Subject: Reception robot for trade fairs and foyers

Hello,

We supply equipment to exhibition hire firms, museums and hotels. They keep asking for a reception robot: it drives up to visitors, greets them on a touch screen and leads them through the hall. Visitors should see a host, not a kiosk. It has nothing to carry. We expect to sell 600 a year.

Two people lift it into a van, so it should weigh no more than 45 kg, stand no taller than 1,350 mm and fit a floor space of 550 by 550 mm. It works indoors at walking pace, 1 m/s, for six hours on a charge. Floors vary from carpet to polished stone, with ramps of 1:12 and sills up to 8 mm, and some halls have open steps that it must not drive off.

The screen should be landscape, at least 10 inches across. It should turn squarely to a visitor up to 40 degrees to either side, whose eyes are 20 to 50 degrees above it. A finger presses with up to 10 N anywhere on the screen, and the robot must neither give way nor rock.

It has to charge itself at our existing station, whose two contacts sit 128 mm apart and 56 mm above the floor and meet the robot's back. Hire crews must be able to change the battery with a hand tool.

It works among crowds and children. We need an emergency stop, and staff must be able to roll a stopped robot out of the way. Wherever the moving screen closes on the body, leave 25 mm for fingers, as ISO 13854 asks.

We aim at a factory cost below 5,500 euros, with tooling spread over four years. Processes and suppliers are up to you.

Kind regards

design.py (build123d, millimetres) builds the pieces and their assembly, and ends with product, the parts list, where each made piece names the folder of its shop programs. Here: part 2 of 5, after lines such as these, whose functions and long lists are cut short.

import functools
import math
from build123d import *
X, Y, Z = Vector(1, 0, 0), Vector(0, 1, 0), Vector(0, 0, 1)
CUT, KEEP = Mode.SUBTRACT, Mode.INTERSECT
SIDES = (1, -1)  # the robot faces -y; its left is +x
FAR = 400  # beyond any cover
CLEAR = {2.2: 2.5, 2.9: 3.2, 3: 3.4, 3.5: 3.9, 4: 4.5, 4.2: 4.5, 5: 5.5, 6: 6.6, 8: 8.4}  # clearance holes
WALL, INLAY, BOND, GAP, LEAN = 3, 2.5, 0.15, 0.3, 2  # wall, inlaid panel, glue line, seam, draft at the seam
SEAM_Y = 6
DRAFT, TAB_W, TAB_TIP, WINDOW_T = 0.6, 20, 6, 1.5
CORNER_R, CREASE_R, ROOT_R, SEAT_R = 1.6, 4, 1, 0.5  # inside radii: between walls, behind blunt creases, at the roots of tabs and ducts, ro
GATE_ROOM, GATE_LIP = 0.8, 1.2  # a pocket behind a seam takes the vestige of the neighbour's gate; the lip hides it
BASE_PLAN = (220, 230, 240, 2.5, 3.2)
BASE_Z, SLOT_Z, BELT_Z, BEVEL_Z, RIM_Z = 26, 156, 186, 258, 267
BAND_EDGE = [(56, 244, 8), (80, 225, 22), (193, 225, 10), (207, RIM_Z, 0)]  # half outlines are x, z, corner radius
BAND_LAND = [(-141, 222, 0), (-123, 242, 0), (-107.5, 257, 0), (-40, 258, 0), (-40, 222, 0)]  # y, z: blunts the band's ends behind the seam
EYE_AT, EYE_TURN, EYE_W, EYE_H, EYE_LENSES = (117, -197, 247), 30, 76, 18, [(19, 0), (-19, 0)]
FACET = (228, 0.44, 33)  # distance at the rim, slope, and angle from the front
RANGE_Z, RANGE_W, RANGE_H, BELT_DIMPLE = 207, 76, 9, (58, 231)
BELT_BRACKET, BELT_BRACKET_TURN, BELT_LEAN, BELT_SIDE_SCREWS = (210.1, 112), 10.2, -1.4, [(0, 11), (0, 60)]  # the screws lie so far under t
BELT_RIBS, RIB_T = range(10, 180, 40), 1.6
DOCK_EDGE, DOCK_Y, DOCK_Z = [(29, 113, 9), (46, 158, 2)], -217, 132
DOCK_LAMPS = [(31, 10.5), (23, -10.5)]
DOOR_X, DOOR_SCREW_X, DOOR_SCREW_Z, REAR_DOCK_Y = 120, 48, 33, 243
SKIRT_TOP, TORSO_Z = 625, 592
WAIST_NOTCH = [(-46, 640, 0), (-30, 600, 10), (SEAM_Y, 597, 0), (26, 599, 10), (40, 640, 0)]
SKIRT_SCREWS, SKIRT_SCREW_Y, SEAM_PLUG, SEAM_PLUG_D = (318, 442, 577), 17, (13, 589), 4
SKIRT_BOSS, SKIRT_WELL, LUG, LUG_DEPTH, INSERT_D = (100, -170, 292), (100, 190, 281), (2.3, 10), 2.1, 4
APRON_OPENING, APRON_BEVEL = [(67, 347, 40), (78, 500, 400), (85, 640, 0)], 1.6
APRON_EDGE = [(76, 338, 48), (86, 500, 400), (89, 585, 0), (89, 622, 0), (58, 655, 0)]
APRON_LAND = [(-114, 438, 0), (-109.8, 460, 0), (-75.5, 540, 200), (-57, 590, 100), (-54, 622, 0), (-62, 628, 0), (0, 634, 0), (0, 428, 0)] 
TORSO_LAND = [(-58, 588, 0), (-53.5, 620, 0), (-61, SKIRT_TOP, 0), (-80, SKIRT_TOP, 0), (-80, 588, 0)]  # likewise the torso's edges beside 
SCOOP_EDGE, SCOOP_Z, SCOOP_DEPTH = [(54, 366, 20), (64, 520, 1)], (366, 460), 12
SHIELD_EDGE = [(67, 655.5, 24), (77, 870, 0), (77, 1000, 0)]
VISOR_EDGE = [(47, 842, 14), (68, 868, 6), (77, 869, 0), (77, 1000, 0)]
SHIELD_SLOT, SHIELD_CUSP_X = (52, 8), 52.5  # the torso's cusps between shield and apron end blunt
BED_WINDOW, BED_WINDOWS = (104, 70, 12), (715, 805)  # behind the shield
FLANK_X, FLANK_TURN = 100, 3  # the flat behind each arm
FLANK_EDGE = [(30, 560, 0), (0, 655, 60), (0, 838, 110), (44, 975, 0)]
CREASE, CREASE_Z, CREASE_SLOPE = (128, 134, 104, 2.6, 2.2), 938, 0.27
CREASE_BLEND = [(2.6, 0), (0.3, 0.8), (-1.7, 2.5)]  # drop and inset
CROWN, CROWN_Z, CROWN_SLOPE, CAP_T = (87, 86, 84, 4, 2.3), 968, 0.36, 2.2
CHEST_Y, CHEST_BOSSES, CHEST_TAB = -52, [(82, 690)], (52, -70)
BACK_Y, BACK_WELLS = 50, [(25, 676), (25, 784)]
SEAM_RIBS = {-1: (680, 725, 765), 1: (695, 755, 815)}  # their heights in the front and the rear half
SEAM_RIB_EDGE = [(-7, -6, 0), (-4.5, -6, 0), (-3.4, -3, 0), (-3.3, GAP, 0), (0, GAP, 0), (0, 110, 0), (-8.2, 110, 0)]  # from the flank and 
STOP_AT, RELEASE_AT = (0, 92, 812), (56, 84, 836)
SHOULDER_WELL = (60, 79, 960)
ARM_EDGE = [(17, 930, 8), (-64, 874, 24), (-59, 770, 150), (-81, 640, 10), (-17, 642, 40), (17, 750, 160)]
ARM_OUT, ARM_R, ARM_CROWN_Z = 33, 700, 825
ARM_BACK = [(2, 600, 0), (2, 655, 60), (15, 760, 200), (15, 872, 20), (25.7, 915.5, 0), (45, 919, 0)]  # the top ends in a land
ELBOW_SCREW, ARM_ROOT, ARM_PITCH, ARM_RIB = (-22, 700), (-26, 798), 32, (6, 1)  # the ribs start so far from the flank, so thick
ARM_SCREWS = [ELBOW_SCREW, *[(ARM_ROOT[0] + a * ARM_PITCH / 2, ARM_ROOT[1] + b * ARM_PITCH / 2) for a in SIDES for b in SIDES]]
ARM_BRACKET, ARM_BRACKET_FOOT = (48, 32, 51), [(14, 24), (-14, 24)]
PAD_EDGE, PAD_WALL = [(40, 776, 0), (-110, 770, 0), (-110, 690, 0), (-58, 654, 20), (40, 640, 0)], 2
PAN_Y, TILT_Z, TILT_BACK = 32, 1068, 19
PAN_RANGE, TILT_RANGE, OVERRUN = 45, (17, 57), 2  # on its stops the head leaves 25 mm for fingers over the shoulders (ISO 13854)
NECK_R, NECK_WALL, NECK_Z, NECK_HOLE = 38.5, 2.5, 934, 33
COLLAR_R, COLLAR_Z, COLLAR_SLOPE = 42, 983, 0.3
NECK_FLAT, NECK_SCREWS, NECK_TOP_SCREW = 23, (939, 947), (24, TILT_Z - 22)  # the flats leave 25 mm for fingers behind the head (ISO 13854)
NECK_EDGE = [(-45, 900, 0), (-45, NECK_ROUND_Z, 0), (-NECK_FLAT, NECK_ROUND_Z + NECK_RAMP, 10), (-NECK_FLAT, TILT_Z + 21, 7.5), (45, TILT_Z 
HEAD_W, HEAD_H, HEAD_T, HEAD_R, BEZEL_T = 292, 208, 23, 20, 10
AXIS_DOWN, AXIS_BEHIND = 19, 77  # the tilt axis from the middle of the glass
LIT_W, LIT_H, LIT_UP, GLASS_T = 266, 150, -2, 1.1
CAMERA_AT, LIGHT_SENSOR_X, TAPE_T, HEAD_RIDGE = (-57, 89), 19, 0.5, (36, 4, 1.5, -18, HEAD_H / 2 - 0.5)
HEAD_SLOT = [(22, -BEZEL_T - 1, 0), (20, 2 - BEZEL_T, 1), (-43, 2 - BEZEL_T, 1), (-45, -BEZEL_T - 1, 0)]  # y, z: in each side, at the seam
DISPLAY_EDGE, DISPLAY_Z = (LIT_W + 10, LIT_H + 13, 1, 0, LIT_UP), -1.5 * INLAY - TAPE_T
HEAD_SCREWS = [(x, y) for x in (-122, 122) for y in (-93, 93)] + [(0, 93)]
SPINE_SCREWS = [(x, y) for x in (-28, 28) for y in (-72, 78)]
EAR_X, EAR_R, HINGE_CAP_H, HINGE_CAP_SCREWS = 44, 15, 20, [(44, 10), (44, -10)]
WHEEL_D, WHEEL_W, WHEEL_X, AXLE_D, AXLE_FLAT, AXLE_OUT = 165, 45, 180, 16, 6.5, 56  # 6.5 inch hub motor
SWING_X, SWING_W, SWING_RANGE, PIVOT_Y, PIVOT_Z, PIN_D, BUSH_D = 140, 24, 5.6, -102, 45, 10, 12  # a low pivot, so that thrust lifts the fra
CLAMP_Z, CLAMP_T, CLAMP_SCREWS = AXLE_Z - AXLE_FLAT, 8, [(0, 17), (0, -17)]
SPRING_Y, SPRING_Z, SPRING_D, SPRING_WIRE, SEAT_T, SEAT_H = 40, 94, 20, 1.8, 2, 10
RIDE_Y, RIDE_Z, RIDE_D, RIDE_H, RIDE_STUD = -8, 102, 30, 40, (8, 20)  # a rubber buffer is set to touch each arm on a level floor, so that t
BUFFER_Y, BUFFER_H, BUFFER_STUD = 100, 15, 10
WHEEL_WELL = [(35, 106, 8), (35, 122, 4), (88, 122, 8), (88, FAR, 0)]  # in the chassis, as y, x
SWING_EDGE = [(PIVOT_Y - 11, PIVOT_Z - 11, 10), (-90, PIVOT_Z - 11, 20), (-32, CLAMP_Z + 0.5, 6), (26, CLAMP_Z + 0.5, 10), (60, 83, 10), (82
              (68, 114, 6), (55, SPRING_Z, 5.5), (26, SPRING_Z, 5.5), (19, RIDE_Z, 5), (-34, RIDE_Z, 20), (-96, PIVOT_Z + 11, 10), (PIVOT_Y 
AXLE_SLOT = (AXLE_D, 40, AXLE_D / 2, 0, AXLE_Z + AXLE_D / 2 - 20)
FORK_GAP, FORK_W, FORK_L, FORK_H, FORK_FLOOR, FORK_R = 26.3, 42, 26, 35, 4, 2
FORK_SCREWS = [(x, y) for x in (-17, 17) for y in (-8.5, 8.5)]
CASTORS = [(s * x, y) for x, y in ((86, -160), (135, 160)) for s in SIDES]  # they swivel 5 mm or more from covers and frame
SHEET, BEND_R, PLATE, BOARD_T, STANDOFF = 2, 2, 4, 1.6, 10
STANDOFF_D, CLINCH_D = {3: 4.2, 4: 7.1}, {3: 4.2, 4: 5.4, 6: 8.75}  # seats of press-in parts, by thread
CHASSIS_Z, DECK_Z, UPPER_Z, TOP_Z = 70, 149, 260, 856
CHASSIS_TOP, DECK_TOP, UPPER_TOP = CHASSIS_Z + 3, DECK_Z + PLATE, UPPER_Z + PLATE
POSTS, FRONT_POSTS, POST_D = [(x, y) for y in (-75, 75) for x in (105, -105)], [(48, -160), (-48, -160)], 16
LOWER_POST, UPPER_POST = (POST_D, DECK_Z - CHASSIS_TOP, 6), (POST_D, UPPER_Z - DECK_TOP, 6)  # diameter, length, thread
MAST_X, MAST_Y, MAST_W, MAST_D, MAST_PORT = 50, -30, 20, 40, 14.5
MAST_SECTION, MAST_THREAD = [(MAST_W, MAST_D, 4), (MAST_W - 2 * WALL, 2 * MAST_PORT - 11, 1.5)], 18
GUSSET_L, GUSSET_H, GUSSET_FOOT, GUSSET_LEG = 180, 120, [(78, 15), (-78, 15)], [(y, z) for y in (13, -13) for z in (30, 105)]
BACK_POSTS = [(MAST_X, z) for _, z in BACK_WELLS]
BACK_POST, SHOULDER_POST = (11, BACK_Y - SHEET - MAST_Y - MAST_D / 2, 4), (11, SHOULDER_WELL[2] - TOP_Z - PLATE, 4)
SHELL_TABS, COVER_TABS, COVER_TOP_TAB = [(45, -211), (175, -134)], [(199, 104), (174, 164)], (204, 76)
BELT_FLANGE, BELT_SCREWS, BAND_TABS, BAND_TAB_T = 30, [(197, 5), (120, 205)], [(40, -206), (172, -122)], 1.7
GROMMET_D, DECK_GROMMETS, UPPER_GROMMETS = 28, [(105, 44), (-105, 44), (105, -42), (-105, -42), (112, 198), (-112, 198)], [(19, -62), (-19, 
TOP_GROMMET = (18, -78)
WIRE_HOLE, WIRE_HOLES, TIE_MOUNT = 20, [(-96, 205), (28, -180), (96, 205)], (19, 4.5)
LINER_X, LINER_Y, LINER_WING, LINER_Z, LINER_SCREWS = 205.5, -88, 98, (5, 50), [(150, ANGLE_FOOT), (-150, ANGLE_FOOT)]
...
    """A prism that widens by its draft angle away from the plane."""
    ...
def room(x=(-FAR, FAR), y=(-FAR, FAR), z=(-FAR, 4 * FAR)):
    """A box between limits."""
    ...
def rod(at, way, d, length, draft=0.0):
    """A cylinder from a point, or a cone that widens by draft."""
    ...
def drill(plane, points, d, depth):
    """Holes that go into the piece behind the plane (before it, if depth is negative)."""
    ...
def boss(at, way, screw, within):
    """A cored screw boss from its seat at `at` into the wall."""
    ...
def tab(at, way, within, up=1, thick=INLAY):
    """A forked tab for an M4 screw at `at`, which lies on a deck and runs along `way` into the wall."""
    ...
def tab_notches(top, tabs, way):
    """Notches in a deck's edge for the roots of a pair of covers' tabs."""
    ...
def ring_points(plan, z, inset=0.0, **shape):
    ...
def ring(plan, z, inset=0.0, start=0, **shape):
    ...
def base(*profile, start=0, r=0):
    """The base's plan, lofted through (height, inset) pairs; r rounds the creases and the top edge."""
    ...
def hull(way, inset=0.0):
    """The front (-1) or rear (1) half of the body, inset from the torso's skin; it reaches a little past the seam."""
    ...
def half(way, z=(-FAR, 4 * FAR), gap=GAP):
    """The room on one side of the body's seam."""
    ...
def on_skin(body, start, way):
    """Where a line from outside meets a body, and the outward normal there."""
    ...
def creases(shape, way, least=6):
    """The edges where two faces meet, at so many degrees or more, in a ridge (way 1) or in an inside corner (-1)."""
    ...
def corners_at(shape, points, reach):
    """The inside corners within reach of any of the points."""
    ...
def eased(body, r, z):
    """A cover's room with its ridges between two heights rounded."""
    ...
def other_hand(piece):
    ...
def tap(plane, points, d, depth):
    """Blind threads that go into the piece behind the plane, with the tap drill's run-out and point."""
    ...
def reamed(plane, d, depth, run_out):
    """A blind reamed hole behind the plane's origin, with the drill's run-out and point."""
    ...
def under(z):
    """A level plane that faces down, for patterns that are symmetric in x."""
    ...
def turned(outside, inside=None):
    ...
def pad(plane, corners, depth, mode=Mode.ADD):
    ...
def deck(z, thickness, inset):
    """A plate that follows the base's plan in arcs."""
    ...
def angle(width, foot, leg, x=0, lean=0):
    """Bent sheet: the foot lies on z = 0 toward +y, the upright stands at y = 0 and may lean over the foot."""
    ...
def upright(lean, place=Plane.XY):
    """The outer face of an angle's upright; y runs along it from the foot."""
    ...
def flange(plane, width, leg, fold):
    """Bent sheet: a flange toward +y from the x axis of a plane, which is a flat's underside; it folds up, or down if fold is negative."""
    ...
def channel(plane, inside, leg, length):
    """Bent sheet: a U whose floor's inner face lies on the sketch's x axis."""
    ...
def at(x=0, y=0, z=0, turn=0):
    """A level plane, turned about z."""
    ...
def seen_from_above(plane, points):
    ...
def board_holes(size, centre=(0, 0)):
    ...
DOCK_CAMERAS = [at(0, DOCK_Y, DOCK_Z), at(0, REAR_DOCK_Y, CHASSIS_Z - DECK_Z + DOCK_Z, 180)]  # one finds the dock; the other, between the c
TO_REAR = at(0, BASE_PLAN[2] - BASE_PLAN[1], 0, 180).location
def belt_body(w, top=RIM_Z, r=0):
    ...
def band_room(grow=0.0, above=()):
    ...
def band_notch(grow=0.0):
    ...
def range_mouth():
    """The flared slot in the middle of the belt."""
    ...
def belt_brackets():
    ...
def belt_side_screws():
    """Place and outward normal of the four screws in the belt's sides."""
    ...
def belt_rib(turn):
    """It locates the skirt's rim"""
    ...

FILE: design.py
def belt_moulding():
    with BuildPart() as belt:
        add(belt_body(0))
        add(belt_body(WALL, r=CREASE_R), mode=CUT)
        drill(level(RIM_Z), pairs(BELT_SCREWS), CLEAR[5], WALL)
        add(base((BEVEL_Z, BELT_FLANGE), (RIM_Z + 1, BELT_FLANGE)), mode=CUT)
        add(band_notch(), mode=CUT)
        add([range_mouth(), TO_REAR * range_mouth()], mode=CUT)
        add([rod((x, 8 - BASE_PLAN[1], z), -Y, 4, 12, 10) - belt_body(0.7) for x, z in pairs([BELT_DIMPLE])], mode=CUT)
        add([belt_rib(turn) for turn in BELT_RIBS])
    return belt.part


def make_belt():
    moulding = belt_moulding()
    with BuildPart() as belt:
        add(moulding)
        add([rod(point + normal, -normal, CLEAR[3], WALL + 2) for point, normal in belt_side_screws()], mode=CUT)
    return belt.part


def eye_plane(s):
    """The floor of a depth camera's recess."""
    return Plane((s * EYE_AT[0], *EYE_AT[1:]), x_dir=X.rotate(Axis.Z, s * EYE_TURN), z_dir=(-Y).rotate(Axis.Z, s * EYE_TURN))


def facets(w):
    """The two flats over the depth cameras, which run from the band up into the skirt."""
    reach, slope = FACET[0] - 1.1 * w, FACET[1]
    wedge = prism(side(-150), [(-reach + slope * up, RIM_Z + up, 0) for up in (-60, 80)] + [(-FAR, RIM_Z + 80, 0), (-FAR, RIM_Z - 60, 0)], 300)
    return [wedge.rotate(Axis.Z, s * FACET[2]) for s in SIDES]


def eye_recess(s, w):
    floor = outline(eye_plane(s).offset(-0.7 * w), oblong(EYE_W + 1, EYE_H + 1, 9), 0.5 * w)
    mouth = outline(eye_plane(s).offset(18), oblong(EYE_W + 30, EYE_H + 15, 12, -s * 5, -5), 0.8 * w)
    return Solid.make_loft([floor.outer_wire(), mouth.outer_wire()], True)


def band_drum(w, r=0):
    return belt_body(w, RIM_Z + 24, r)


@functools.cache
def band_body(w):
    return band_drum(w) - facets(w) - [eye_recess(s, w) for s in SIDES]


def band_inside():
    """The room behind the band; each round runs over the larger one before it."""
    heights = (BAND_EDGE[1][1], RIM_Z + 15)
    body = eased(band_drum(WALL, CREASE_R) - facets(WALL), CREASE_R - 1, heights)
    return eased(body - [eye_recess(s, WALL) for s in SIDES], ROOT_R, heights)


def make_belt_band():
    with BuildPart() as band:
        add(band_body(0))
        fillet(creases(band.part, -1), SEAT_R)
        add(band_inside(), mode=CUT)
        for x, y in pairs(BAND_TABS):
            tab((x, y, UPPER_TOP), -Y, band_body(WALL / 2), thick=BAND_TAB_T)
        add(band_room(), mode=KEEP)
        pad(side(-FAR), BAND_LAND, 2 * FAR, CUT)
        for s in SIDES:
            add(prism(front(-150), oblong(56, EYE_H - 5, 6, s * (EYE_AT[0] - 1), EYE_AT[2]), 100) & (eye_plane(s) * room(z=(-5, 0.5))), mode=CUT)
    return band.part


# Skirt and apron

@functools.cache
def skirt_body(way, w):
    body = hull(way, w - WALL - BOND)
    wells = [rod((x, y + WALL - w, z), Y, 10 + 1.5 * w, 60, 1) for x, y, z in pairs([SKIRT_WELL])]
    return body - (facets(w) if way < 0 else wells)


def waist_notch(grow=0.0):
    return prism(side(-FAR), WAIST_NOTCH, 2 * FAR, grow)


@functools.cache
def seam_screws():
    """Place and outward normal of the six screws along the skirt's seams."""
    return [on_skin(skirt_body(1, 0), (s * FAR, SKIRT_SCREW_Y, z), X * -s) for s in SIDES for z in SKIRT_SCREWS]


def seam_plugs():
    return [on_skin(skirt_body(1, 0), (s * FAR, *SEAM_PLUG), X * -s) for s in SIDES]


def lug_tips():
    return [Plane(point + Y * 5, x_dir=Vector(normal.X, 0, normal.Z), z_dir=-Y) for point, normal in seam_screws()]


def skirt_wall(way):
    return ((skirt_body(way, 0) - skirt_body(way, WALL)) & half(way, (RIM_Z + 2 * GAP, SKIRT_TOP))) - waist_notch()


def skirt_front_moulding():
    within = skirt_body(-1, 1) + half(1, gap=-1)
    with BuildPart() as skirt:
        add(skirt_wall(-1))
        add(prism(front(0), mirrored(APRON_OPENING), FAR), mode=CUT)
        skin = skirt.faces().sort_by(SortBy.AREA)[-1].edges()
        chamfer([e for e in skin if abs(e.center().X) < APRON_OPENING[-1][0] and APRON_EDGE[0][1] < e.center().Z < SKIRT_TOP - 1], APRON_BEVEL)
        for plane in lug_tips():  # lugs that reach behind the seam
            add(drafted(plane, oblong(*LUG, 0, -LUG_DEPTH - LUG[0] / 2), 80, DRAFT) & within)
        for at in pairs([SKIRT_BOSS]):
            boss(at, -Y, 3.5, skirt_body(-1, WALL / 2))
    return skirt.part


def make_skirt_front():
    moulding = skirt_front_moulding()
    with BuildPart() as skirt:
        add(moulding)
        add([rod(point, -normal, INSERT_D, 12) for point, normal in seam_screws()], mode=CUT)
    return skirt.part


def skirt_rear_moulding():
    with BuildPart() as skirt:
        add(skirt_wall(1))
        add([drafted(plane.offset(-1), oblong(6, LUG[1] + 1, 0, BOND - LUG_DEPTH - 3), 20, DRAFT) for plane in lug_tips()], mode=CUT)  # seats of the lugs
        add([rod(Vector(point) - Y, Y, CLEAR[4], WALL + 2) for point in pairs([SKIRT_WELL])], mode=CUT)
    return skirt.part


def make_skirt_rear():
    moulding = skirt_rear_moulding()
    with BuildPart() as skirt:
        add(moulding)
        add([rod(point + normal, -normal, CLEAR[3], 8) for point, normal in seam_screws()], mode=CUT)
        add([rod(point + normal, -normal, SEAM_PLUG_D, 8) for point, normal in seam_plugs()], mode=CUT)
    return skirt.part


def apron_body(w):
    """The body's front with the scoop: the same face, stood up about the scoop's upper end."""
    low, high = SCOOP_Z
    pivot, _ = on_skin(hull(-1), (0, -FAR, high), Y)
    floor = hull(-1, w).rotate(Axis(pivot, X), math.degrees(math.atan(SCOOP_DEPTH / (high - low))) * 0.9)
    return hull(-1, w) - (drafted(front(-100), mirrored(SCOOP_EDGE), 100, 14, w - 14) - floor)


def make_apron():
    with BuildPart() as apron:
        add(apron_body(0))
        add(prism(front(0), mirrored(APRON_EDGE), FAR), mode=KEEP)
        add(apron_body(WALL), mode=CUT)
        fillet(creases(apron.part, -1), CORNER_R)
        pad(side(-FAR), APRON_LAND, 2 * FAR, CUT)
    return apron.part


# Torso

def flank_plane(s=1, way=-1):
    """The frame of the flat behind an arm: x points out of the left flank."""
    return Plane((s * FLANK_X, SEAM_Y, 0), x_dir=X.rotate(Axis.Z, s * way * FLANK_TURN))


def over_crease(drop=0.0):
    return prism(side(-FAR), [(y, CREASE_Z - drop + CREASE_SLOPE * y + up, 0) for y, up in ((-FAR, 0), (FAR, 0), (FAR, FAR), (-FAR, FAR))], 2 * FAR)


@functools.cache
def torso_body(way, w):
    flank = flank_plane(1, way) * prism(front(FAR), [*FLANK_EDGE, (150, 975, 0), (150, 560, 0)], 2 * FAR, w)
    body = hull(way, w) - flank - flank.mirror(Plane.YZ)
    if way > 0:  # the two buttons' flats and four screw wells
        body -= rod(Vector(STOP_AT) - Y * w, Y, 46 + 1.4 * w, 30, 20)
        body -= rod(Vector(RELEASE_AT) - Y * w, Y, 24 + 1.4 * w, 30, 20)
        body -= [rod((x, BACK_Y + WALL - w, z), Y, 10 + 1.5 * w, 60, 1) for x, z in pairs(BACK_WELLS)]
    return body


def shield_room(grow=0.0):
    return prism(front(0), mirrored(SHIELD_EDGE), FAR, grow)


def arm_screws():
    """Where the arms' screws pass the flanks, and the way inward."""
    return [(flank_plane(s).from_local_coords((0, y - SEAM_Y, z)), flank_plane(s).x_dir * -s) for s in SIDES for y, z in ARM_SCREWS]


def seam_ribs(way):
    """Ribs that reach over the seam and bear inside the other half"""
    ribs = []
    for x, z in pairs([(FLANK_X, z) for z in SEAM_RIBS[way]]):
        plan = [(x + u * math.copysign(1, x), SEAM_Y + way * v, r) for u, v, r in SEAM_RIB_EDGE]
        ribs.append(prism(level(z - 5), plan, 10) & drafted(front(SEAM_Y - way * 7), oblong(30, RIB_T, 0, x, z), -way * 130, DRAFT))
    within = torso_body(way, WALL / 2) + half(-way, gap=-1)
    add([rib & within for rib in ribs])


def torso_front_moulding():
    with BuildPart() as torso:
        add(torso_body(-1, 0))
        add(torso_body(-1, WALL), mode=CUT)
        add(shield_room(GAP), mode=CUT)
        add((hull(-1, INLAY + BOND) - hull(-1, 2 * INLAY)) & shield_room(WALL))  # the bed of shield and visor
        for z in BED_WINDOWS:
            add(prism(front(0), oblong(*BED_WINDOW, 0, z), FAR), mode=CUT)
        add(prism(front(0), mirrored(APRON_EDGE), FAR, GAP + 0.4), mode=CUT)
        add(half(-1, (TORSO_Z, 990)) - over_crease(WALL + GAP), mode=KEEP)
        pad(side(-FAR), TORSO_LAND, 2 * FAR, CUT)
        pad(front(0), oblong(2 * SHIELD_CUSP_X, 3, 0, 0, SHIELD_EDGE[0][1]), FAR, CUT)
        seam_ribs(-1)
        for x, z in pairs(CHEST_BOSSES):
            boss((x, CHEST_Y, z), -Y, 4.2, torso_body(-1, WALL / 2))
        for x, y in pairs([CHEST_TAB]):
            tab((x, y, TOP_Z + PLATE), -Y, hull(-1, 4))
    return torso.part


def make_torso_front():
    moulding = torso_front_moulding()
    with BuildPart() as torso:
        add(moulding)
        add([rod(point - way, way, CLEAR[4.2], WALL + 2) for point, way in arm_screws()], mode=CUT)
    return torso.part


def make_torso_rear():
    with BuildPart() as torso:
        add(torso_body(1, 0))
        add(torso_body(1, WALL), mode=CUT)
        add(half(1, (TORSO_Z, 990)) - over_crease(WALL + GAP), mode=KEEP)
        fillet(corners_at(torso.part, [(x, BACK_Y + WALL, z) for x, z in pairs(BACK_WELLS)], GAP), ROOT_R)
        fillet(creases(torso.part, -1), CORNER_R)
        drill(front(FAR), [STOP_AT[::2]], 22.3, -FAR)  # IEC 60947-5-1 panel hole
        drill(front(FAR), [RELEASE_AT[::2]], RELEASE_BARREL + 0.2, -FAR)
        drill(front(BACK_Y - 1), pairs(BACK_WELLS), CLEAR[4], WALL + 2)
        seam_ribs(1)
        for x, z in pairs([SPEAKER_AT]):  # a duct from each speaker's gasket to its grille; the body is the speakers' box
            mouth = (x, BACK_Y + DUCT_GAP, z)
            add((rod(mouth, Y, DUCT_D + RIB_T, 60, DRAFT) - rod(mouth, Y, DUCT_D - RIB_T, 60, -DRAFT)) & torso_body(1, WALL / 2))
            fillet(corners_at(torso.part, [on_skin(hull(1, WALL), (x, FAR, z), -Y)[0]], DUCT_D / 4), ROOT_R)
            add([prism(front(FAR), oblong(52 - 2 * k * k, 3.5, 1.75, x, z + 9 * k), FAR - BACK_Y) for k in range(-3, 4)], mode=CUT)
    return torso.part


def visor_gate_room(grow=0.0):
    """A pocket in the shield's upper edge, behind its face"""
    y = on_skin(hull(-1), (0, -FAR, VISOR_EDGE[0][1]), Y)[0].Y + GATE_LIP - grow
    return drafted(front(y), oblong(12, 2 * GATE_ROOM, 0, 0, VISOR_EDGE[0][1]), -WALL, 5, grow)


def make_chest_shield():
    with BuildPart() as shield:
        add(hull(-1) & shield_room())
        add(hull(-1, INLAY), mode=CUT)
        add(prism(front(0), mirrored(VISOR_EDGE), FAR, GAP), mode=CUT)
        add(visor_gate_room(), mode=CUT)
        add(prism(front(0), oblong(SHIELD_SLOT[0], 2 * SHIELD_SLOT[1], 2, 0, SHIELD_EDGE[0][1]), FAR) - hull(-1, 1), mode=CUT)  # finger recess
    return shield.part


def crease_ring(drop=0.0, inset=0.0):
    return ring(CREASE, CREASE_Z - drop, inset, 16, lean=LEAN, slope=CREASE_SLOPE)


def crown_ring(drop=0.0, inset=0.0):
    return ring(CROWN, CROWN_Z - drop, inset, 16, lean=LEAN, slope=CROWN_SLOPE)


def crown_room(low, high, inset=0.0):
    """The outline of the shoulder cap, between two heights above its face."""
    return Solid.make_loft([crown_ring(-low, inset), crown_ring(-high, inset)], True)


def visor_body(w):
    low = ring_points(CREASE, CREASE_Z - 1.25 * w, lean=LEAN, slope=CREASE_SLOPE)
    high = ring_points(CROWN, CROWN_Z - 1.25 * w, lean=LEAN, slope=CROWN_SLOPE)
    rise = lambda a, b, slope: (b - a) / ((b - a).Z - slope * (b - a).Y)
    under = [a - rise(a, b, CREASE_SLOPE) * 8 for a, b in zip(low, high)]
    rows = [[p - Z * 150 for p in under], under, [b + rise(a, b, CROWN_SLOPE) * 6 for a, b in zip(low, high)]]
    return hull(-1, w) & Solid.make_loft([Wire([Edge.make_spline(row, periodic=True, parameters=list(range(33)))]) for row in rows], True)


def make_chest_visor():
    with BuildPart() as visor:
        add(visor_body(0))
        add(prism(front(-20), mirrored(VISOR_EDGE), FAR), mode=KEEP)
        add(visor_body(INLAY), mode=CUT)
        add(crown_room(-30, 60), mode=CUT)
        fillet(creases(visor.part, -1), CORNER_R)
    return visor.part


def shoulder_body(w):
    crease = [crease_ring(0.4 * w, w)] if w else [crease_ring(*step) for step in CREASE_BLEND]
    body = Solid.make_loft([crease_ring(30 + w, w - 1), *crease, crown_ring(1.5 * w)], True)
    return body - [rod((x, y, z + WALL - w), Z, 10 + 1.5 * w, 60, 1) for x, y, z in pairs([SHOULDER_WELL])]


def make_shoulder_ring():
    with BuildPart() as shoulder:
        add(shoulder_body(0))
        add(shoulder_body(WALL), mode=CUT)
        add(over_crease(WALL), mode=KEEP)
        add(crown_room(-CAP_T - 0.1, 20), mode=CUT)  # the cap's rebate
        add(crown_room(-20, 20, 7), mode=CUT)
        add(room((-VISOR_EDGE[-1][0] - GAP, VISOR_EDGE[-1][0] + GAP), (-FAR, 0)), mode=CUT)
        fillet(corners_at(shoulder.part, pairs([SHOULDER_WELL]), 30), ROOT_R)
        fillet(creases(shoulder.part, -1, 20).sort_by(Axis.Z)[-1], SEAT_R)
        fillet(creases(shoulder.part, -1, 20), CORNER_R)
        drill(level(SHOULDER_WELL[2] + WALL + 1), pairs([SHOULDER_WELL]), CLEAR[4], WALL + 2)
    return shoulder.part


def collar_body(w):
    """The flare from the shoulder cap up to the neck."""
    rows = [((74, 72, 81, 3, 2.1), CROWN_Z - 0.4 - w, CROWN_SLOPE, 0), ((59, 42, 78.5, 2.4, 2.1), CROWN_Z + 3.5 - w, 0.35, 0.3 * w),
            ((48.5, 21, 77, 2.1, 2), CROWN_Z + 8.5 - 0.6 * w, 0.33, 0.8 * w),
            ((COLLAR_R + CAP_T, COLLAR_R + CAP_T - PAN_Y, COLLAR_R + CAP_T + PAN_Y, 2, 2), COLLAR_Z + 0.1 * w, COLLAR_SLOPE, w)]
    return Solid.make_loft([ring(plan, z, inset, slope=slope, mid=PAN_Y) for plan, z, slope, inset in rows])


def make_shoulder_cap():
    with BuildPart() as cap:
        add(crown_room(-CAP_T, 0, 2 * GAP))
        add(collar_body(0))
        add(collar_body(CAP_T), mode=CUT)
    return cap.part


# Arms, in the frame of the left flank

@functools.cache
def arm_body(w, lean=0):
    """The arm as a solid that reaches into the torso; lean adds draft about the middle of its rim."""
    with BuildPart() as body:
        add(drafted(side(ARM_OUT + 5), [(y - SEAM_Y, z, r) for y, z, r in ARM_EDGE], -60 - w, 2 + lean, -w - 0.4 * lean))
        add(rod((ARM_OUT - ARM_R, -FAR, ARM_CROWN_Z), Y, 2 * (ARM_R - w), 2 * FAR), mode=KEEP)
        fillet(body.faces().filter_by(GeomType.CYLINDER).sort_by(SortBy.AREA)[-1].edges(), 5 - w)
    return body.part


def behind_arm(grow=0.0):
    return prism(front(FAR), [*ARM_BACK, (45, 1000, 0), (-100, 1000, 0), (-100, 600, 0)], 2 * FAR, grow)


def arm_ribs():
    """They join the four upper bosses into a box"""
    (y, z), (start, thick) = ARM_ROOT, ARM_RIB
    rib = drafted(side(start), oblong(ARM_PITCH - 6, thick, 0, y - SEAM_Y, z + ARM_PITCH / 2), ARM_OUT, DRAFT)
    return [rib.rotate(Axis((0, y - SEAM_Y, z), X), turn) for turn in range(0, 360, 90)]


@functools.cache
def make_arm_left():
    with BuildPart() as arm:
        add(arm_body(0))
        add(arm_body(INLAY), mode=CUT)
        add(behind_arm(), mode=CUT)
        add([rib & arm_body(INLAY / 2) for rib in arm_ribs()])
        for y, z in ARM_SCREWS:
            boss((0, y - SEAM_Y, z), X, 4.2, arm_body(INLAY / 2))
    return arm.part


def make_arm_right():
    return other_hand(make_arm_left())


@functools.cache
def make_arm_pad_left():
    with BuildPart() as pad:
        add(arm_body(-PAD_WALL - BOND))
        add(arm_body(-BOND), mode=CUT)
        add(behind_arm(), mode=CUT)
        add(prism(side(-10), [(y - SEAM_Y, z, r) for y, z, r in PAD_EDGE], 100), mode=KEEP)
    return pad.part


def make_arm_pad_right():
    return other_hand(make_arm_pad_left())


# Neck cover, about the pan axis

def neck_body(w):
    with BuildPart() as body:
        add(rod((0, 0, NECK_Z - 12 * w), Z, 2 * (NECK_R - w), FAR).rotate(Axis.Z, 90))
        add(prism(side(-FAR), NECK_EDGE, 2 * FAR, -w), mode=KEEP)
        fillet([e for e in body.faces().sort_by(SortBy.AREA)[-1].edges() if e.geom_type != GeomType.LINE and e.center().Z > NECK_Z + 1], 4 - w)
    return body.part


def make_neck_cover():
    with BuildPart() as cover:
        add(neck_body(0))
        add(neck_body(NECK_WALL), mode=CUT)
        add(room(y=(-FAR, -0.1)), mode=KEEP)
        drill(side(FAR), [(0, TILT_Z)], NECK_HOLE, 2 * FAR)
        drill(front(-FAR), [NECK_TOP_SCREW, *[(0, z) for z in NECK_SCREWS]], CLEAR[3], FAR)
        drill(front(-FAR), [(-HUB_SET_X, TILT_Z)], CLEAR[5], FAR)  # for the drive hub's set screw
    return cover.part


# Head covers: the glass lies on z = 0, and y runs up the screen

def head_outline():
    return oblong(HEAD_W, HEAD_H, HEAD_R)


def bezel_body(w):
    with BuildPart() as body:
        extrude(outline(level(-BEZEL_T - w), head_outline(), -w), BEZEL_T - w / 2, taper=2)
        fillet(body.faces().sort_by(Axis.Z)[-1].edges(), 2 - w / 2)
    return body.part


def glass_room(grow=0.0, depth=GLASS_T):
    return prism(level(-depth), head_outline(), depth, grow - 4)


def screen_openings():
    """For the display, the face camera, the light sensor and the microphones."""
    add(prism(level(-BEZEL_T), oblong(LIT_W + 1, LIT_H + 1, 1, 0, LIT_UP), BEZEL_T), mode=CUT)
    drill(level(0), [CAMERA_AT], 9, BEZEL_T)
    drill(level(0), [(CAMERA_AT[0] + LIGHT_SENSOR_X, CAMERA_AT[1])], 4, BEZEL_T)
    drill(level(0), MIC_PORTS, 2, BEZEL_T)
    pad(level(0), oblong(14, 3, 1, *TAIL_AT), -BEZEL_T, CUT)  # for the touch glass's tail


def make_head_bezel():
    with BuildPart() as bezel:
        add(bezel_body(0))
        add(bezel_body(INLAY), mode=CUT)
        add(glass_room(GAP, GLASS_T + TAPE_T), mode=CUT)
        add(drafted(level(-3), oblong(*HEAD_RIDGE), 3 - BEZEL_T, 2))
        pad(side(-FAR), HEAD_SLOT, 2 * FAR, CUT)
        screen_openings()
        for x, y in HEAD_SCREWS:
            boss((x, y, INLAY - HEAD_T), Z, 2.9, room(z=(-HEAD_T, -INLAY)))
        for s in SIDES:
            boss((CAMERA_AT[0] + s * CAMERA_HOLES / 2, CAMERA_AT[1], -BEZEL_T), Z, 2.2, room(z=(-HEAD_T, -INLAY)))
    return bezel.part


def back_body(w):
    with BuildPart() as body:
        extrude(outline(level(w - BEZEL_T - GAP), head_outline(), -w), HEAD_T - BEZEL_T - GAP, dir=-Z, taper=2)
        fillet(body.faces().sort_by(Axis.Z)[0].edges(), 6 - w)
    return body.part


def make_head_back():
    with BuildPart() as back:
        add(back_body(0))
        add(back_body(INLAY), mode=CUT)
        drill(level(0), HEAD_SCREWS, CLEAR[2.9], HEAD_T)
        drill(level(0), SPINE_SCREWS, CLEAR[4], HEAD_T)
        for s in SIDES:
            add(prism(level(0), oblong(22, 2 * EAR_R + 2, 2, s * (EAR_X + 7), -AXIS_DOWN), -HEAD_T), mode=CUT)  # ear and wires
            add([prism(level(0), oblong(40, 2.5, 1.25, s * 95, 7 * k), -HEAD_T) for k in range(2, 8)], mode=CUT)  # vents
    return back.part


def hinge_cap_body(w):
    """In the hinge cap's frame: z along the tilt axis from the ear's outer face, x toward the head."""
    r = EAR_R + 5
    with BuildPart() as body:
        extrude(outline(level(-2 - w), [(-r, -r, r), (60 + 2 * w, -r, 0), (60 + 2 * w, r, 0), (-r, r, r)], -w), HINGE_CAP_H + 2, taper=1.5)
        fillet(body.faces().sort_by(Axis.Z)[-1].edges(), 5 - w)
        add([rod((u, v, 2 - w), Z, 6.5 + 1.6 * w, 40, 1) for u, v in HINGE_CAP_SCREWS], mode=CUT)
    return body.part


def make_hinge_cap():
    with BuildPart() as cap:
        add(hinge_cap_body(0))
        add(hinge_cap_body(2), mode=CUT)
        add(room(x=(-FAR, AXIS_BEHIND - HEAD_T - GAP)), mode=KEEP)
        drill(level(5), HINGE_CAP_SCREWS, CLEAR[3], 5)
    return cap.part


# Windows of black acrylic that passes infrared, and the screen

def make_eye_window():
    with BuildPart() as window:
        pad(level(0), oblong(EYE_W, EYE_H, EYE_H / 2), WINDOW_T)
        drill(level(0), EYE_LENSES, 5.5, -WINDOW_T)
    return window.part


def make_dock_window():
    with BuildPart() as window:
        pad(level(0), mirrored([(27.5, 115 - DOCK_Z, 8), (40, 149 - DOCK_Z, 4)]), WINDOW_T)
        drill(level(0), [(0, 0)], 14.4, -WINDOW_T)
        drill(level(0), pairs(DOCK_LAMPS), 5.5, -WINDOW_T)
    return window.part


def make_touch_glass():
    with BuildPart() as glass:
        add(glass_room())
        drill(level(0), MIC_PORTS, 1.5, GLASS_T)
    return glass.part


def make_glass_tape():  # its foam takes up what the bezel grows more than the glass
    with BuildPart() as tape:
        add(glass_room(depth=GLASS_T + TAPE_T))
        add(glass_room(GAP), mode=CUT)
        screen_openings()
    return tape.part


def make_display_tape():
    with BuildPart() as tape:
        pad(level(DISPLAY_Z), oblong(*DISPLAY_EDGE), TAPE_T)
        add(prism(level(DISPLAY_Z), oblong(*DISPLAY_EDGE), TAPE_T, -4), mode=CUT)
    return tape.part


def make_display():
    with BuildPart() as display:
        pad(level(DISPLAY_Z), oblong(*DISPLAY_EDGE), -4)
        pad(level(DISPLAY_Z), oblong(LIT_W, LIT_H, 0.5, 0, LIT_UP), -DISPLAY_Z - GLASS_T)
        pad(level(DISPLAY_Z - 4), oblong(6, 20, 0, DISPLAY_SOCKET[1][0] + 3, DISPLAY_SOCKET[1][1]), -5.5)
        sockets(DISPLAY_SOCKET)
    return display.part


# Where brackets and units stand

SKIRT_BRACKETS = [at(x, y, UPPER_TOP, 180 * (y > 0)) for x, y, _ in pairs([SKIRT_BOSS, SKIRT_WELL])]
GUSSETS = [at(s * (MAST_X + MAST_W / 2), MAST_Y, UPPER_TOP, -s * 90) for s in SIDES]

BATTERY_STOP, BATTERY_BRACKETS = at(0, PAD_SQUEEZE - BATTERY_PAD[2] - BATTERY_END, CHASSIS_TOP, 180), [at(s * BAR_SCREW[0], BATTERY_END, CHASSIS_TOP, 180) for s in SIDES]
LINER, PANEL = at(0, LINER_Y, DECK_TOP), at(0, PANEL_Y, DECK_TOP, 180)
HANGERS = [Plane(end * Plane((0, HANGER_Y, UPPER_Z), x_dir=-X, z_dir=-Z).location) for end in (Location(), TO_REAR)]
CARRIERS = [at(s * CONTACT_AT[0]) for s in SIDES]
DROPS = [at(x, y, CHASSIS_Z, turn) for x, y, turn in DROP_SENSORS]
FORKS = [Plane((s * SWING_X, PIVOT_Y, CHASSIS_Z), x_dir=X, z_dir=-Z) for s in SIDES]
CASTOR_BOLTS = [p for c in CASTORS for p in grid(CASTOR_HX, CASTOR_HY, *c)]
MAST_BOLTS = grid(2 * MAST_X, 2 * MAST_PORT, 0, MAST_Y)
EYE_BOLTS = [p for s in SIDES for p in seen_from_above(eye_plane(s), [(u, 0, w) for u, w in EYE_HOLES])]
FAN_BOLTS = [p for c in pairs([FAN_AT]) for p in grid(FAN_HOLES, FAN_HOLES, *c)]
SPEAKER_BOLTS = [p for c in pairs([SPEAKER_AT]) for p in grid(SPEAKER_PITCH, SPEAKER_PITCH, *c)]
DECK_STANDOFFS = board_holes(POWER_BOARD, POWER_AT) + board_holes(CONTROL_BOARD, CONTROL_AT) + seen_from_above(at(*POWER_AT), POWER_SUPPORTS)
FLANGE_BOLTS = polar(FLANGE_CIRCLE / 2, range(45, 360, 90))
PAN_MOTOR = Plane((0, PAN_Y - BELT_SPAN, TOP_Z), x_dir=-X, z_dir=-Z)
PAN_MOTOR_HOLES = polar(GEAR_MOTOR_RING / 2, range(45, 360, 90))
PAN_SENSOR = Plane((-PAN_MAGNET_D / 2 - ANGLE_GAP, PAN_Y, TOP_Z), x_dir=-X, z_dir=-Z)
TILT_SENSOR_Z = TILT_Z - TILT_MAGNET_D / 2 - ANGLE_GAP
TILT_SENSOR_HOLES = [(0, TILT_SENSOR_Z - u) for u, _ in ANGLE_HOLES]
ARM_BRACKET_X = FLANK_X - WALL / math.cos(math.radians(FLANK_TURN)) + (CHEST_Y - SHEET - SEAM_Y) * math.tan(math.radians(FLANK_TURN))
ARM_BRACKETS = [Plane((s * ARM_BRACKET_X, CHEST_Y - SHEET, ARM_ROOT[1]), x_dir=Z * -s, z_dir=Y) for s in SIDES]
ARM_BRACKET_BOLTS = pairs([(ARM_BRACKET_X - v, ARM_ROOT[1] + u) for u, v in ARM_BRACKET_FOOT])
PAN_PINS = polar(PAN_PIN_R, [s * (PAN_RANGE + OVERRUN + math.degrees(math.asin((8.5 + PAN_PIN[0]) / 2 / PAN_PIN_R))) for s in SIDES])
HUB_HOLES = polar(HUB_CIRCLE / 2, HUB_ANGLES)


def feet(planes, holes):
    return [p for plane in planes for p in seen_from_above(plane, holes)]


# Plates and brackets

def make_chassis():
    top = level(CHASSIS_TOP)
    with BuildPart() as chassis:
        deck(CHASSIS_Z, CHASSIS_TOP - CHASSIS_Z, 8)
        for s in SIDES:
            pad(at(z=CHASSIS_TOP, turn=s * 90), mirrored(WHEEL_WELL), -5, CUT)
        for tabs, way in ((SHELL_TABS, -Y), (COVER_TABS, X)):
            tab_notches(CHASSIS_TOP, tabs, way)
        for plane in DROPS:
            pad(plane, oblong(15, 10, 3), 5, CUT)
        drill(top, CASTOR_BOLTS, CLINCH_D[6], 5)
        drill(top, POSTS + FRONT_POSTS + pairs(BEAM_BOLTS), CLEAR[6], 5)
        drill(top, feet(FORKS, FORK_SCREWS) + feet([BATTERY_STOP], WIDE_FOOT) + feet(BATTERY_BRACKETS, SHORT_FOOT) + TRAY_FEET + feet(CARRIERS, CARRIER_SCREWS), CLEAR[4], 5)
        drill(top, feet(DOCK_CAMERAS[1:], DOCK_HOLES), CLEAR[3], 5)
        drill(top, WIRE_HOLES, WIRE_HOLE, 5)
        drill(top, pairs([*SHELL_TABS, *COVER_TABS, (SWING_X, BUFFER_Y)]), 4, 5)
        drill(top, feet(DROPS, DROP_HOLES), 3, 5)
    return chassis.part


def make_bumper_beam():
    """It stands close behind the lower shell, and takes a bump from the bumper to the chassis."""
    top = level(BEAM_Z + BEAM_T)
    with BuildPart() as beam:
        deck(BEAM_Z, BEAM_T, BEAM_INSET)
        pad(top, mirrored(BEAM_EDGE), -BEAM_T, CUT)
        drill(top, CASTORS[:2], CASTOR_BAY, BEAM_T)
        drill(top, pairs(SHELL_TABS), 10, BEAM_T)  # the shell's screws go in through these
        drill(top, pairs(BEAM_BOLTS), 6, BEAM_T)
    return beam.part


def make_scanner_deck():
    top = level(DECK_TOP)
    with BuildPart() as plate:
        deck(DECK_Z, PLATE, 7)
        pad(top, oblong(124, 60, 6, 0, DOCK_Y - 24), -PLATE, CUT)
        for s in SIDES:
            pad(top, oblong(WHEEL_W + 48, 128, 6, s * (WHEEL_X + 20), -4), -PLATE, CUT)
        drill(top, POSTS + FRONT_POSTS, CLEAR[6], PLATE)
        drill(top, DECK_GROMMETS, GROMMET_D, PLATE)
        drill(top, pairs([(SWING_X, RIDE_Y)]), CLEAR[RIDE_STUD[0]], PLATE)
        drill(top, DECK_STANDOFFS, STANDOFF_D[3], PLATE)
        drill(top, grid(LIDAR_HOLES, LIDAR_HOLES, 0, LIDAR_Y) + feet(DOCK_CAMERAS[:1], DOCK_HOLES), CLEAR[3], PLATE)
        drill(top, pairs([COVER_TOP_TAB, (SWING_X, SPRING_Y), (SWING_X, BUFFER_Y)]), 4, PLATE)
        drill(top, grid(*DRIVER_HOLES, 0, DRIVER_Y) + feet([LINER], LINER_SCREWS) + feet([PANEL], WIDE_FOOT), 4, PLATE)
    return plate.part


def make_upper_deck():
    top = level(UPPER_TOP)
    with BuildPart() as plate:
        deck(UPPER_Z, PLATE, 12)
        for s in SIDES:
            pad(at(z=UPPER_TOP, turn=s * FACET[2]), oblong(300, 40, 0, 0, -FACET[0] - 14), -PLATE, CUT)
        tab_notches(UPPER_TOP, BAND_TABS, -Y)
        drill(top, POSTS + MAST_BOLTS, CLEAR[6], PLATE)
        drill(top, UPPER_GROMMETS, GROMMET_D, PLATE)
        drill(top, pairs([FAN_AT]), 57, PLATE)
        drill(top, grid(VESA, VESA, 0, COMPUTER_Y), CLEAR[4], PLATE)  # VESA 75
        drill(top, EYE_BOLTS, CLEAR[3], PLATE)
        drill(top, pairs(BELT_SCREWS + BAND_TABS) + FAN_BOLTS + feet(SKIRT_BRACKETS, SHORT_FOOT) + feet(GUSSETS, GUSSET_FOOT), 4, PLATE)
        drill(top, feet(HANGERS, HANGER_FOOT) + feet(belt_brackets(), BELT_FOOT), 4, PLATE)
    return plate.part


def make_top_plate():
    top = level(TOP_Z + PLATE)
    x, y, _ = SHOULDER_WELL
    with BuildPart() as plate:
        pad(top, mirrored([(38, TOP_GROMMET[1] - 20, 8), (38, CHEST_TAB[1] - 8, 2), (x + 6.5, CHEST_TAB[1] - 8, 8), (x + 6.5, y + 6.5, 6.5)]), -PLATE)
        drill(top, MAST_BOLTS, CLEAR[6], PLATE)
        drill(top, [(0, PAN_Y)], HOUSING_OUT[0][0] + 0.3, PLATE)
        drill(at(0, PAN_Y, TOP_Z + PLATE), FLANGE_BOLTS, CLEAR[4], PLATE)
        drill(top, pairs([SHOULDER_WELL]), CLEAR[4], PLATE)
        drill(top, pairs([CHEST_TAB]), 4, PLATE)
        drill(top, [TOP_GROMMET], GROMMET_D, PLATE)
        drill(PAN_SENSOR, ANGLE_HOLES, 3, PLATE)
        drill(PAN_MOTOR, [(0, 0)], GEAR_MOTOR_D + 2 * SLIDE_PLAY, PLATE)
        for u, v in SLIDE_SCREWS:
            pad(PAN_MOTOR, oblong(CLEAR[4], CLEAR[4] + SLIDE_PLAY, CLEAR[4] / 2, u, v), -PLATE, CUT)
    return plate.part


def make_pan_motor_plate():
    with BuildPart() as plate:
        pad(level(0), oblong(*SLIDE), SLIDE_T)
        drill(level(SLIDE_T), [(0, 0)], GEAR_MOTOR_BOSS + 0.2, SLIDE_T)
        drill(level(SLIDE_T), PAN_MOTOR_HOLES, CLEAR[3], SLIDE_T)
        drill(level(SLIDE_T), SLIDE_SCREWS, 4, SLIDE_T)
    return plate.part


def make_chest_plate():
    face = front(CHEST_Y)
    with BuildPart() as plate:
        pad(face, mirrored([(60, 666, 6), (89, 680, 6), (89, 702, 6), (78, 760, 6), (78, 830, 6)]), -SHEET)
        pad(face, oblong(60, 30, 8, 0, 803), -SHEET, CUT)
        drill(face, pairs(BACK_POSTS + CHEST_BOSSES) + ARM_BRACKET_BOLTS, CLEAR[4], SHEET)
        drill(face, board_holes(NECK_BOARD, (0, NECK_BOARD_Z)), STANDOFF_D[3], SHEET)
    return plate.part


def make_arm_bracket():
    """It backs the flank at an arm's upper screws, and takes a pull on the arm to the chest plate and the mast."""
    face = upright(-FLANK_TURN, ARM_BRACKETS[0])
    with BuildPart() as bracket:
        angle(*ARM_BRACKET, lean=-FLANK_TURN)
        drill(level(SHEET), ARM_BRACKET_FOOT, CLINCH_D[4], SHEET)
        drill(upright(-FLANK_TURN), [tuple(face.to_local_coords(point)) for point, _ in arm_screws()[1:len(ARM_SCREWS)]], CLEAR[4.2], SHEET)
    return bracket.part


def make_speaker_plate():
    face = front(BACK_Y - SHEET)
    with BuildPart() as plate:
        pad(face, mirrored([(58, 668, 5), (82, 688, 5), (82, 772, 5), (58, 792, 5)]), -SHEET)
        drill(face, pairs([SPEAKER_AT]), SPEAKER_CUT, SHEET)
        drill(face, pairs(BACK_POSTS), CLEAR[4], SHEET)
        drill(face, pairs(BACK_WELLS), CLINCH_D[4], SHEET)
        drill(face, SPEAKER_BOLTS, CLINCH_D[3], SHEET)
    return plate.part


def make_battery_tray():
    (start, end, mouth), (wing, splay), (width, leg, slope) = TRAY_Y, TRAY_WING, TRAY_RAMP
    x = (BATTERY[0] + 1) / 2 - BEND_R
    (tip_x, tip_y), = polar(wing, [90 - splay], x, mouth)
    with BuildPart() as tray:
        pad(level(0), mirrored([(x, start, 0), (x, mouth, 0), (tip_x, tip_y, 0)]), -SHEET)
        for s in SIDES:
            flange(at(s * x, (start + end) / 2, -SHEET, -s * 90), end - start, TRAY_SIDE, 90)
            flange(at(s * (x + tip_x) / 2, (mouth + tip_y) / 2, -SHEET, -s * (90 + splay)), wing, TRAY_SIDE, 90)
        flange(at(0, tip_y, -SHEET), width, leg, -slope)
        pad(level(0), oblong(100, 160, 15), -SHEET, CUT)
        drill(level(0), TRAY_FEET, STANDOFF_D[4], SHEET)
    return tray.part


def make_battery_stop():
    with BuildPart() as stop:
        angle(60, 23, 45)
        drill(level(SHEET), WIDE_FOOT, CLINCH_D[4], SHEET)
    return stop.part


def make_battery_bracket():
    high = BAR_SCREW[1] - CHASSIS_TOP
    with BuildPart() as bracket:
        angle(28, 23, high + 8)
        drill(level(SHEET), SHORT_FOOT, CLINCH_D[4], SHEET)
        drill(front(0), [(0, high)], CLINCH_D[4], SHEET)
    return bracket.part


def make_battery_bar():
    with BuildPart() as bar:
        pad(level(0), oblong(2 * BAR_SCREW[0] + 16, 16, 4), BAR_T)
        drill(level(BAR_T), pairs([(BAR_SCREW[0], 0)]), CLEAR[4], BAR_T)
    return bar.part


def make_battery_pad():
    with BuildPart() as cushion:
        pad(level(0), oblong(*BATTERY_PAD), BATTERY_PAD[2])
    return cushion.part


def make_skirt_bracket():
    with BuildPart() as bracket:
        angle(28, 23, SKIRT_BOSS[2] - UPPER_TOP + 8)
        drill(level(SHEET), SHORT_FOOT, CLEAR[4], SHEET)
        drill(front(0), [(0, SKIRT_BOSS[2] - UPPER_TOP)], CLEAR[4], SHEET)
        drill(front(0), [(0, SKIRT_WELL[2] - UPPER_TOP)], CLINCH_D[4], SHEET)
    return bracket.part


def make_belt_bracket():
    with BuildPart() as bracket:
        angle(14, 56, BELT_SIDE_SCREWS[-1][1] + 8, lean=BELT_LEAN)
        drill(level(SHEET), BELT_FOOT, CLEAR[4], SHEET)
        drill(upright(BELT_LEAN), BELT_SIDE_SCREWS, CLINCH_D[3], SHEET)
    return bracket.part


def make_mast_gusset():
    with BuildPart() as gusset:
        angle(GUSSET_L, 23, GUSSET_H)
        pad(front(30), mirrored([(GUSSET_L / 2, 0, 0), (GUSSET_L / 2, 16, 4), (18, GUSSET_H, 6)]), 30, KEEP)
        drill(level(SHEET), GUSSET_FOOT, CLEAR[4], SHEET)
        drill(front(0), GUSSET_LEG, CLEAR[4], SHEET)
    return gusset.part


def make_slot_liner():
    """The back and the sides of the scanner's slot, which keep fingers from the wheels and the boards."""
    low, high = LINER_Z
    with BuildPart() as liner:
        channel(at(0, SHEET, low), 2 * LINER_X, LINER_WING, high - low)
        for x, _ in LINER_SCREWS:
            angle(40, 23, high, x)
        drill(level(SHEET), LINER_SCREWS, CLEAR[4], SHEET)
        pad(front(0), oblong(22, 11, 5, 0, 15), -SHEET, CUT)  # the scanner's lead
        add([prism(front(0), oblong(4, 24, 2, s * x, 24), -SHEET) for s in SIDES for x in range(50, 96, 9)], mode=CUT)  # air outlet
    return liner.part


def make_switch_panel():
    with BuildPart() as panel:
        angle(2 * DOOR_SCREW_X + 16, 23, 31)
        drill(level(SHEET), WIDE_FOOT, CLEAR[4], SHEET)
        drill(front(0), pairs([(DOOR_SCREW_X, PANEL_Z - DECK_TOP)]), CLINCH_D[4], SHEET)
        pad(front(0), oblong(SWITCH_CUT_L + 0.4, SWITCH_CUT_W, 0, -SWITCH_X, PANEL_Z - DECK_TOP), -SHEET, CUT)  # rocker switch cut-out
        drill(front(0), [(-JACK_X, PANEL_Z - DECK_TOP)], 8.2, SHEET)
    return panel.part


def make_sensor_hanger():
    face = upright(RANGE_DOWN)
    with BuildPart() as hanger:
        angle(60, 42, RANGE_DROP + 10, lean=RANGE_DOWN)
        drill(level(SHEET), HANGER_FOOT, CLEAR[4], SHEET)
        drill(face, [(u, RANGE_DROP) for u, _ in RANGE_HOLES], CLEAR[3], SHEET)
        pad(face, oblong(18, 10, 2, 0, RANGE_DROP), -SHEET, CUT)
    return hanger.part


def make_mast_upright():
    """An extrusion with two screw ports, standing on z = 0."""
    length, ports = TOP_Z - UPPER_TOP, [(0, MAST_PORT), (0, -MAST_PORT)]
    with BuildPart() as mast:
        pad(level(0), oblong(*MAST_SECTION[0]), length)
        pad(level(0), oblong(*MAST_SECTION[1]), length, CUT)
        drill(level(length), ports, 5, length)
        drill(level(length), ports, 6, MAST_THREAD)
        drill(level(0), ports, 6, -MAST_THREAD)
        drill(front(-MAST_D / 2), [(0, z - UPPER_TOP) for _, z in BACK_POSTS], CLEAR[4], MAST_D)
        tap(side(MAST_W / 2), GUSSET_LEG, 4, 11)  # into the ports
    return mast.part


def post(d, length, thread):
    with BuildPart() as pillar:
        turned([(d, 0, length)])
        tap(level(length), [(0, 0)], thread, 2 * thread + 3)
        tap(under(0), [(0, 0)], thread, 2 * thread + 3)
    return pillar.part


def make_lower_post():
    return post(*LOWER_POST)


def make_upper_post():
    pillar = post(*UPPER_POST)
    with BuildPart() as upper:
        add(pillar)
        drill(side(POST_D / 2), [(0, UPPER_POST[1] / 2)], CLEAR[5], POST_D)  # for the bar that tightens it
    return upper.part


def make_back_post():
    return post(*BACK_POST)


def make_shoulder_post():
    return post(*SHOULDER_POST)


def make_contact_carrier():
    with BuildPart() as carrier:
        pad(front(CARRIER_Y), oblong(*CARRIER_FACE), CARRIER_T)
        drill(front(CARRIER_Y), [(0, CONTACT_AT[1])], CONTACT_SEAT, -CARRIER_T)
        drill(front(CARRIER_Y), [(0, DOOR_SCREW_Z)], 4, -CARRIER_T)
        tap(level(CHASSIS_Z), CARRIER_SCREWS, 4, 11)
    return carrier.part


def make_charging_contact():
    with BuildPart() as contact:
        turned(CONTACT_OUT)
        tap(under(CONTACT_OUT[0][1]), [(0, 0)], 4, 9)
    return contact.part


# Suspension

def make_swing_arm():
    with BuildPart() as arm:
        pad(side(-SWING_W / 2), SWING_EDGE, SWING_W)
        pad(side(-SWING_W / 2), oblong(*AXLE_SLOT), SWING_W, CUT)
        drill(side(SWING_W / 2), [(PIVOT_Y, PIVOT_Z)], BUSH_D, SWING_W)
        tap(under(CLAMP_Z + 0.5), CLAMP_SCREWS, 6, 13)
        tap(level(SPRING_Z), [(0, SPRING_Y)], 4, 8)
    return arm.part


def make_axle_clamp():
    with BuildPart() as clamp:
        pad(level(0), oblong(SWING_W, 52, 4), CLAMP_T)
        drill(level(CLAMP_T), CLAMP_SCREWS, CLEAR[6], CLAMP_T)
    return clamp.part


def make_pivot_fork():
    high = CHASSIS_Z - PIVOT_Z
    with BuildPart() as fork:
        pad(level(0), oblong(FORK_W, FORK_L, FORK_R), FORK_H)
        pad(front(FORK_L / 2), oblong(FORK_GAP, FORK_H, FORK_R, 0, FORK_FLOOR + FORK_H / 2), FORK_L, CUT)
        drill(side(FORK_W / 2), [(0, high)], PIN_D, FORK_W)
        tap(under(0), FORK_SCREWS, 4, 11)
    return fork.part


def make_pivot_pin():
    with BuildPart() as pin:
        turned(PIN_OUT)
    return pin.part


def make_spring_seat():
    with BuildPart() as seat:
        turned(SEAT_OUT, SEAT_IN)
    return seat.part


def make_wheel_spring():
    with BuildPart() as spring:
        with BuildSketch():
            Circle(SPRING_D / 2)
            Circle(SPRING_D / 2 - SPRING_WIRE, mode=CUT)
        extrude(amount=DECK_Z - SPRING_Z - 2 * SEAT_T)
    return spring.part


# Neck, about the pan axis

def make_pan_housing():
    with BuildPart() as housing:
        turned(HOUSING_OUT, HOUSING_IN)
        drill(level(HOUSING_OUT[1][2]), FLANGE_BOLTS, 4, 8)
        drill(side(HOUSING_OUT[2][0] / 2), [(0, PAN_STOP_Z)], 5, 8)
    return housing.part


def make_pan_spindle():
    r = SPINDLE_OUT[-1][0] / 2
    with BuildPart() as spindle:
        turned(SPINDLE_OUT, SPINDLE_IN)
        for s, x in zip(SIDES, (DRIVE_CHEEK_X, PIVOT_CHEEK_X)):
            add(room(x=(x, s * 50), z=(CHEEK_Z, TILT_Z)), mode=CUT)
            add(room(x=(s * SPINDLE_FLATS / 2, s * 50), z=(0, SPINDLE_SHOULDER)), mode=CUT)
            tap(Plane((x, 0, 0), x_dir=Y * s, z_dir=X * s), CHEEK_SCREWS, 4, 8)
            reamed(Plane((x, *DOWEL_AT), z_dir=X * s), CHEEK_DOWEL[0] - PIN_UNDER, CHEEK_DOWEL[1] / 2 + 0.5, 1)
            tap(Plane((0, -s * r, 0), x_dir=X * s, z_dir=Y * -s), [(0, z) for z in NECK_SCREWS], 3, 7)
        drill(level(NECK_Z), PAN_PINS, PAN_PIN[0] - PIN_UNDER, -20)
    return spindle.part


def cheek(x, s):
    """A yoke cheek with its bearing seat, which opens outward; a dowel locates it on the spindle."""
    pad(side(x), mirrored(CHEEK_EDGE), s * CHEEK_T)
    drill(side(x + s * CHEEK_T), [(0, TILT_Z)], TILT_SEAT, s * TILT_BEARING[2])
    drill(side(x), CHEEK_SCREWS, CLEAR[4], -s * CHEEK_T)
    drill(side(x), [DOWEL_AT], CHEEK_DOWEL[0] + PIN_UNDER, -s * CHEEK_T)
    tap(Plane((s * NECK_TOP_SCREW[0], -s * CHEEK_EDGE[0][0], NECK_TOP_SCREW[1]), z_dir=Y * -s), [(0, 0)], 3, 7)


def make_drive_cheek():
    with BuildPart() as plate:
        cheek(DRIVE_CHEEK_X, 1)
        drill(side(DRIVE_CHEEK_X), [(0, TILT_Z)], TILT_BOSS[0], -CHEEK_T)  # pilot for the motor's boss
        drill(side(DRIVE_CHEEK_X + TILT_BOSS[1]), [(0, TILT_Z)], CHEEK_BORE, -CHEEK_T)
        drill(side(DRIVE_CHEEK_X), [(y, TILT_Z + z) for y, z in TILT_MOTOR_HOLES], CLEAR[4], -CHEEK_T)
    return plate.part


def make_pivot_cheek():
    with BuildPart() as plate:
        cheek(PIVOT_CHEEK_X, -1)
        drill(side(PIVOT_CHEEK_X), [(0, TILT_Z)], CHEEK_BORE, CHEEK_T)
        drill(side(PIVOT_CHEEK_X), [(0, TILT_Z - TILT_PIN_R)], TILT_PIN[0] - PIN_UNDER, CHEEK_T)
        drill(side(PIVOT_CHEEK_X), TILT_SENSOR_HOLES, 3, CHEEK_T)
        drill(side(PIVOT_CHEEK_X), [(0, CHEEK_PORT_Z)], CHEEK_PORT_D, CHEEK_T)  # for the angle sensor's lead
    return plate.part


def tilt_stop_arc():
    """The ends and the middle of the hollow pivot's stop notch, as angles from the screen's normal."""
    middle = -90 - sum(TILT_RANGE) / 2
    swing = (TILT_RANGE[1] - TILT_RANGE[0]) / 2 + OVERRUN - 2
    return middle - swing, middle, middle + swing


def make_drive_hub():
    across_flats, start = STUD_FLATS
    with BuildPart() as hub:
        turned(DRIVE_HUB_OUT)
        reamed(under(DRIVE_HUB_OUT[0][1]), *DRIVE_HUB_BORE, 2)
        add(rod((0, 0, DRIVE_HUB_OUT[0][1]), Z, DRIVE_HUB_BORE[0] + 0.8, 1, -45), mode=CUT)
        drill(side(HUB_D / 2), [(0, HUB_SET_X)], 5, HUB_D / 2)
        add([room(x=(s * across_flats / 2, s * STUD_D), z=(start, FAR)) for s in SIDES], mode=CUT)
    return hub.part


def make_clutch_plate():
    with BuildPart() as plate:
        pad(at(turn=-90), mirrored(CLUTCH_EDGE), SHEET)
        drill(level(SHEET), [(0, 0)], DISC[1], SHEET)
        drill(level(SHEET), CLUTCH_SCREWS, CLEAR[3], SHEET)
    return plate.part


def keyed_washer(d, bore, across_flats):
    """It turns with its shaft's flats, so that slipping doesn't work on the nut."""
    with BuildPart() as washer:
        with BuildSketch():
            Circle(d / 2)
            with BuildSketch(mode=CUT):
                Circle(bore / 2)
                Rectangle(across_flats, d, mode=KEEP)
        extrude(amount=SHEET)
    return washer.part


def make_clutch_washer():
    return keyed_washer(HUB_D, DISC[1], STUD_FLATS[0] + 0.2)


def make_pan_clutch_washer():
    return keyed_washer(*PAN_LINING, SPINDLE_FLATS + 0.1)


def make_hollow_pivot():
    _, low, high = PIVOT_OUT[2]
    with BuildPart() as pivot:
        turned(PIVOT_OUT, PIVOT_IN)
        tap(level(EAR_X), HUB_HOLES, 3, 7)
        with BuildSketch(level(low)):
            SlotArc(Edge.make_three_point_arc(*polar(TILT_PIN_R, tilt_stop_arc())), 4)
        extrude(amount=high - low, mode=CUT)
    return pivot.part
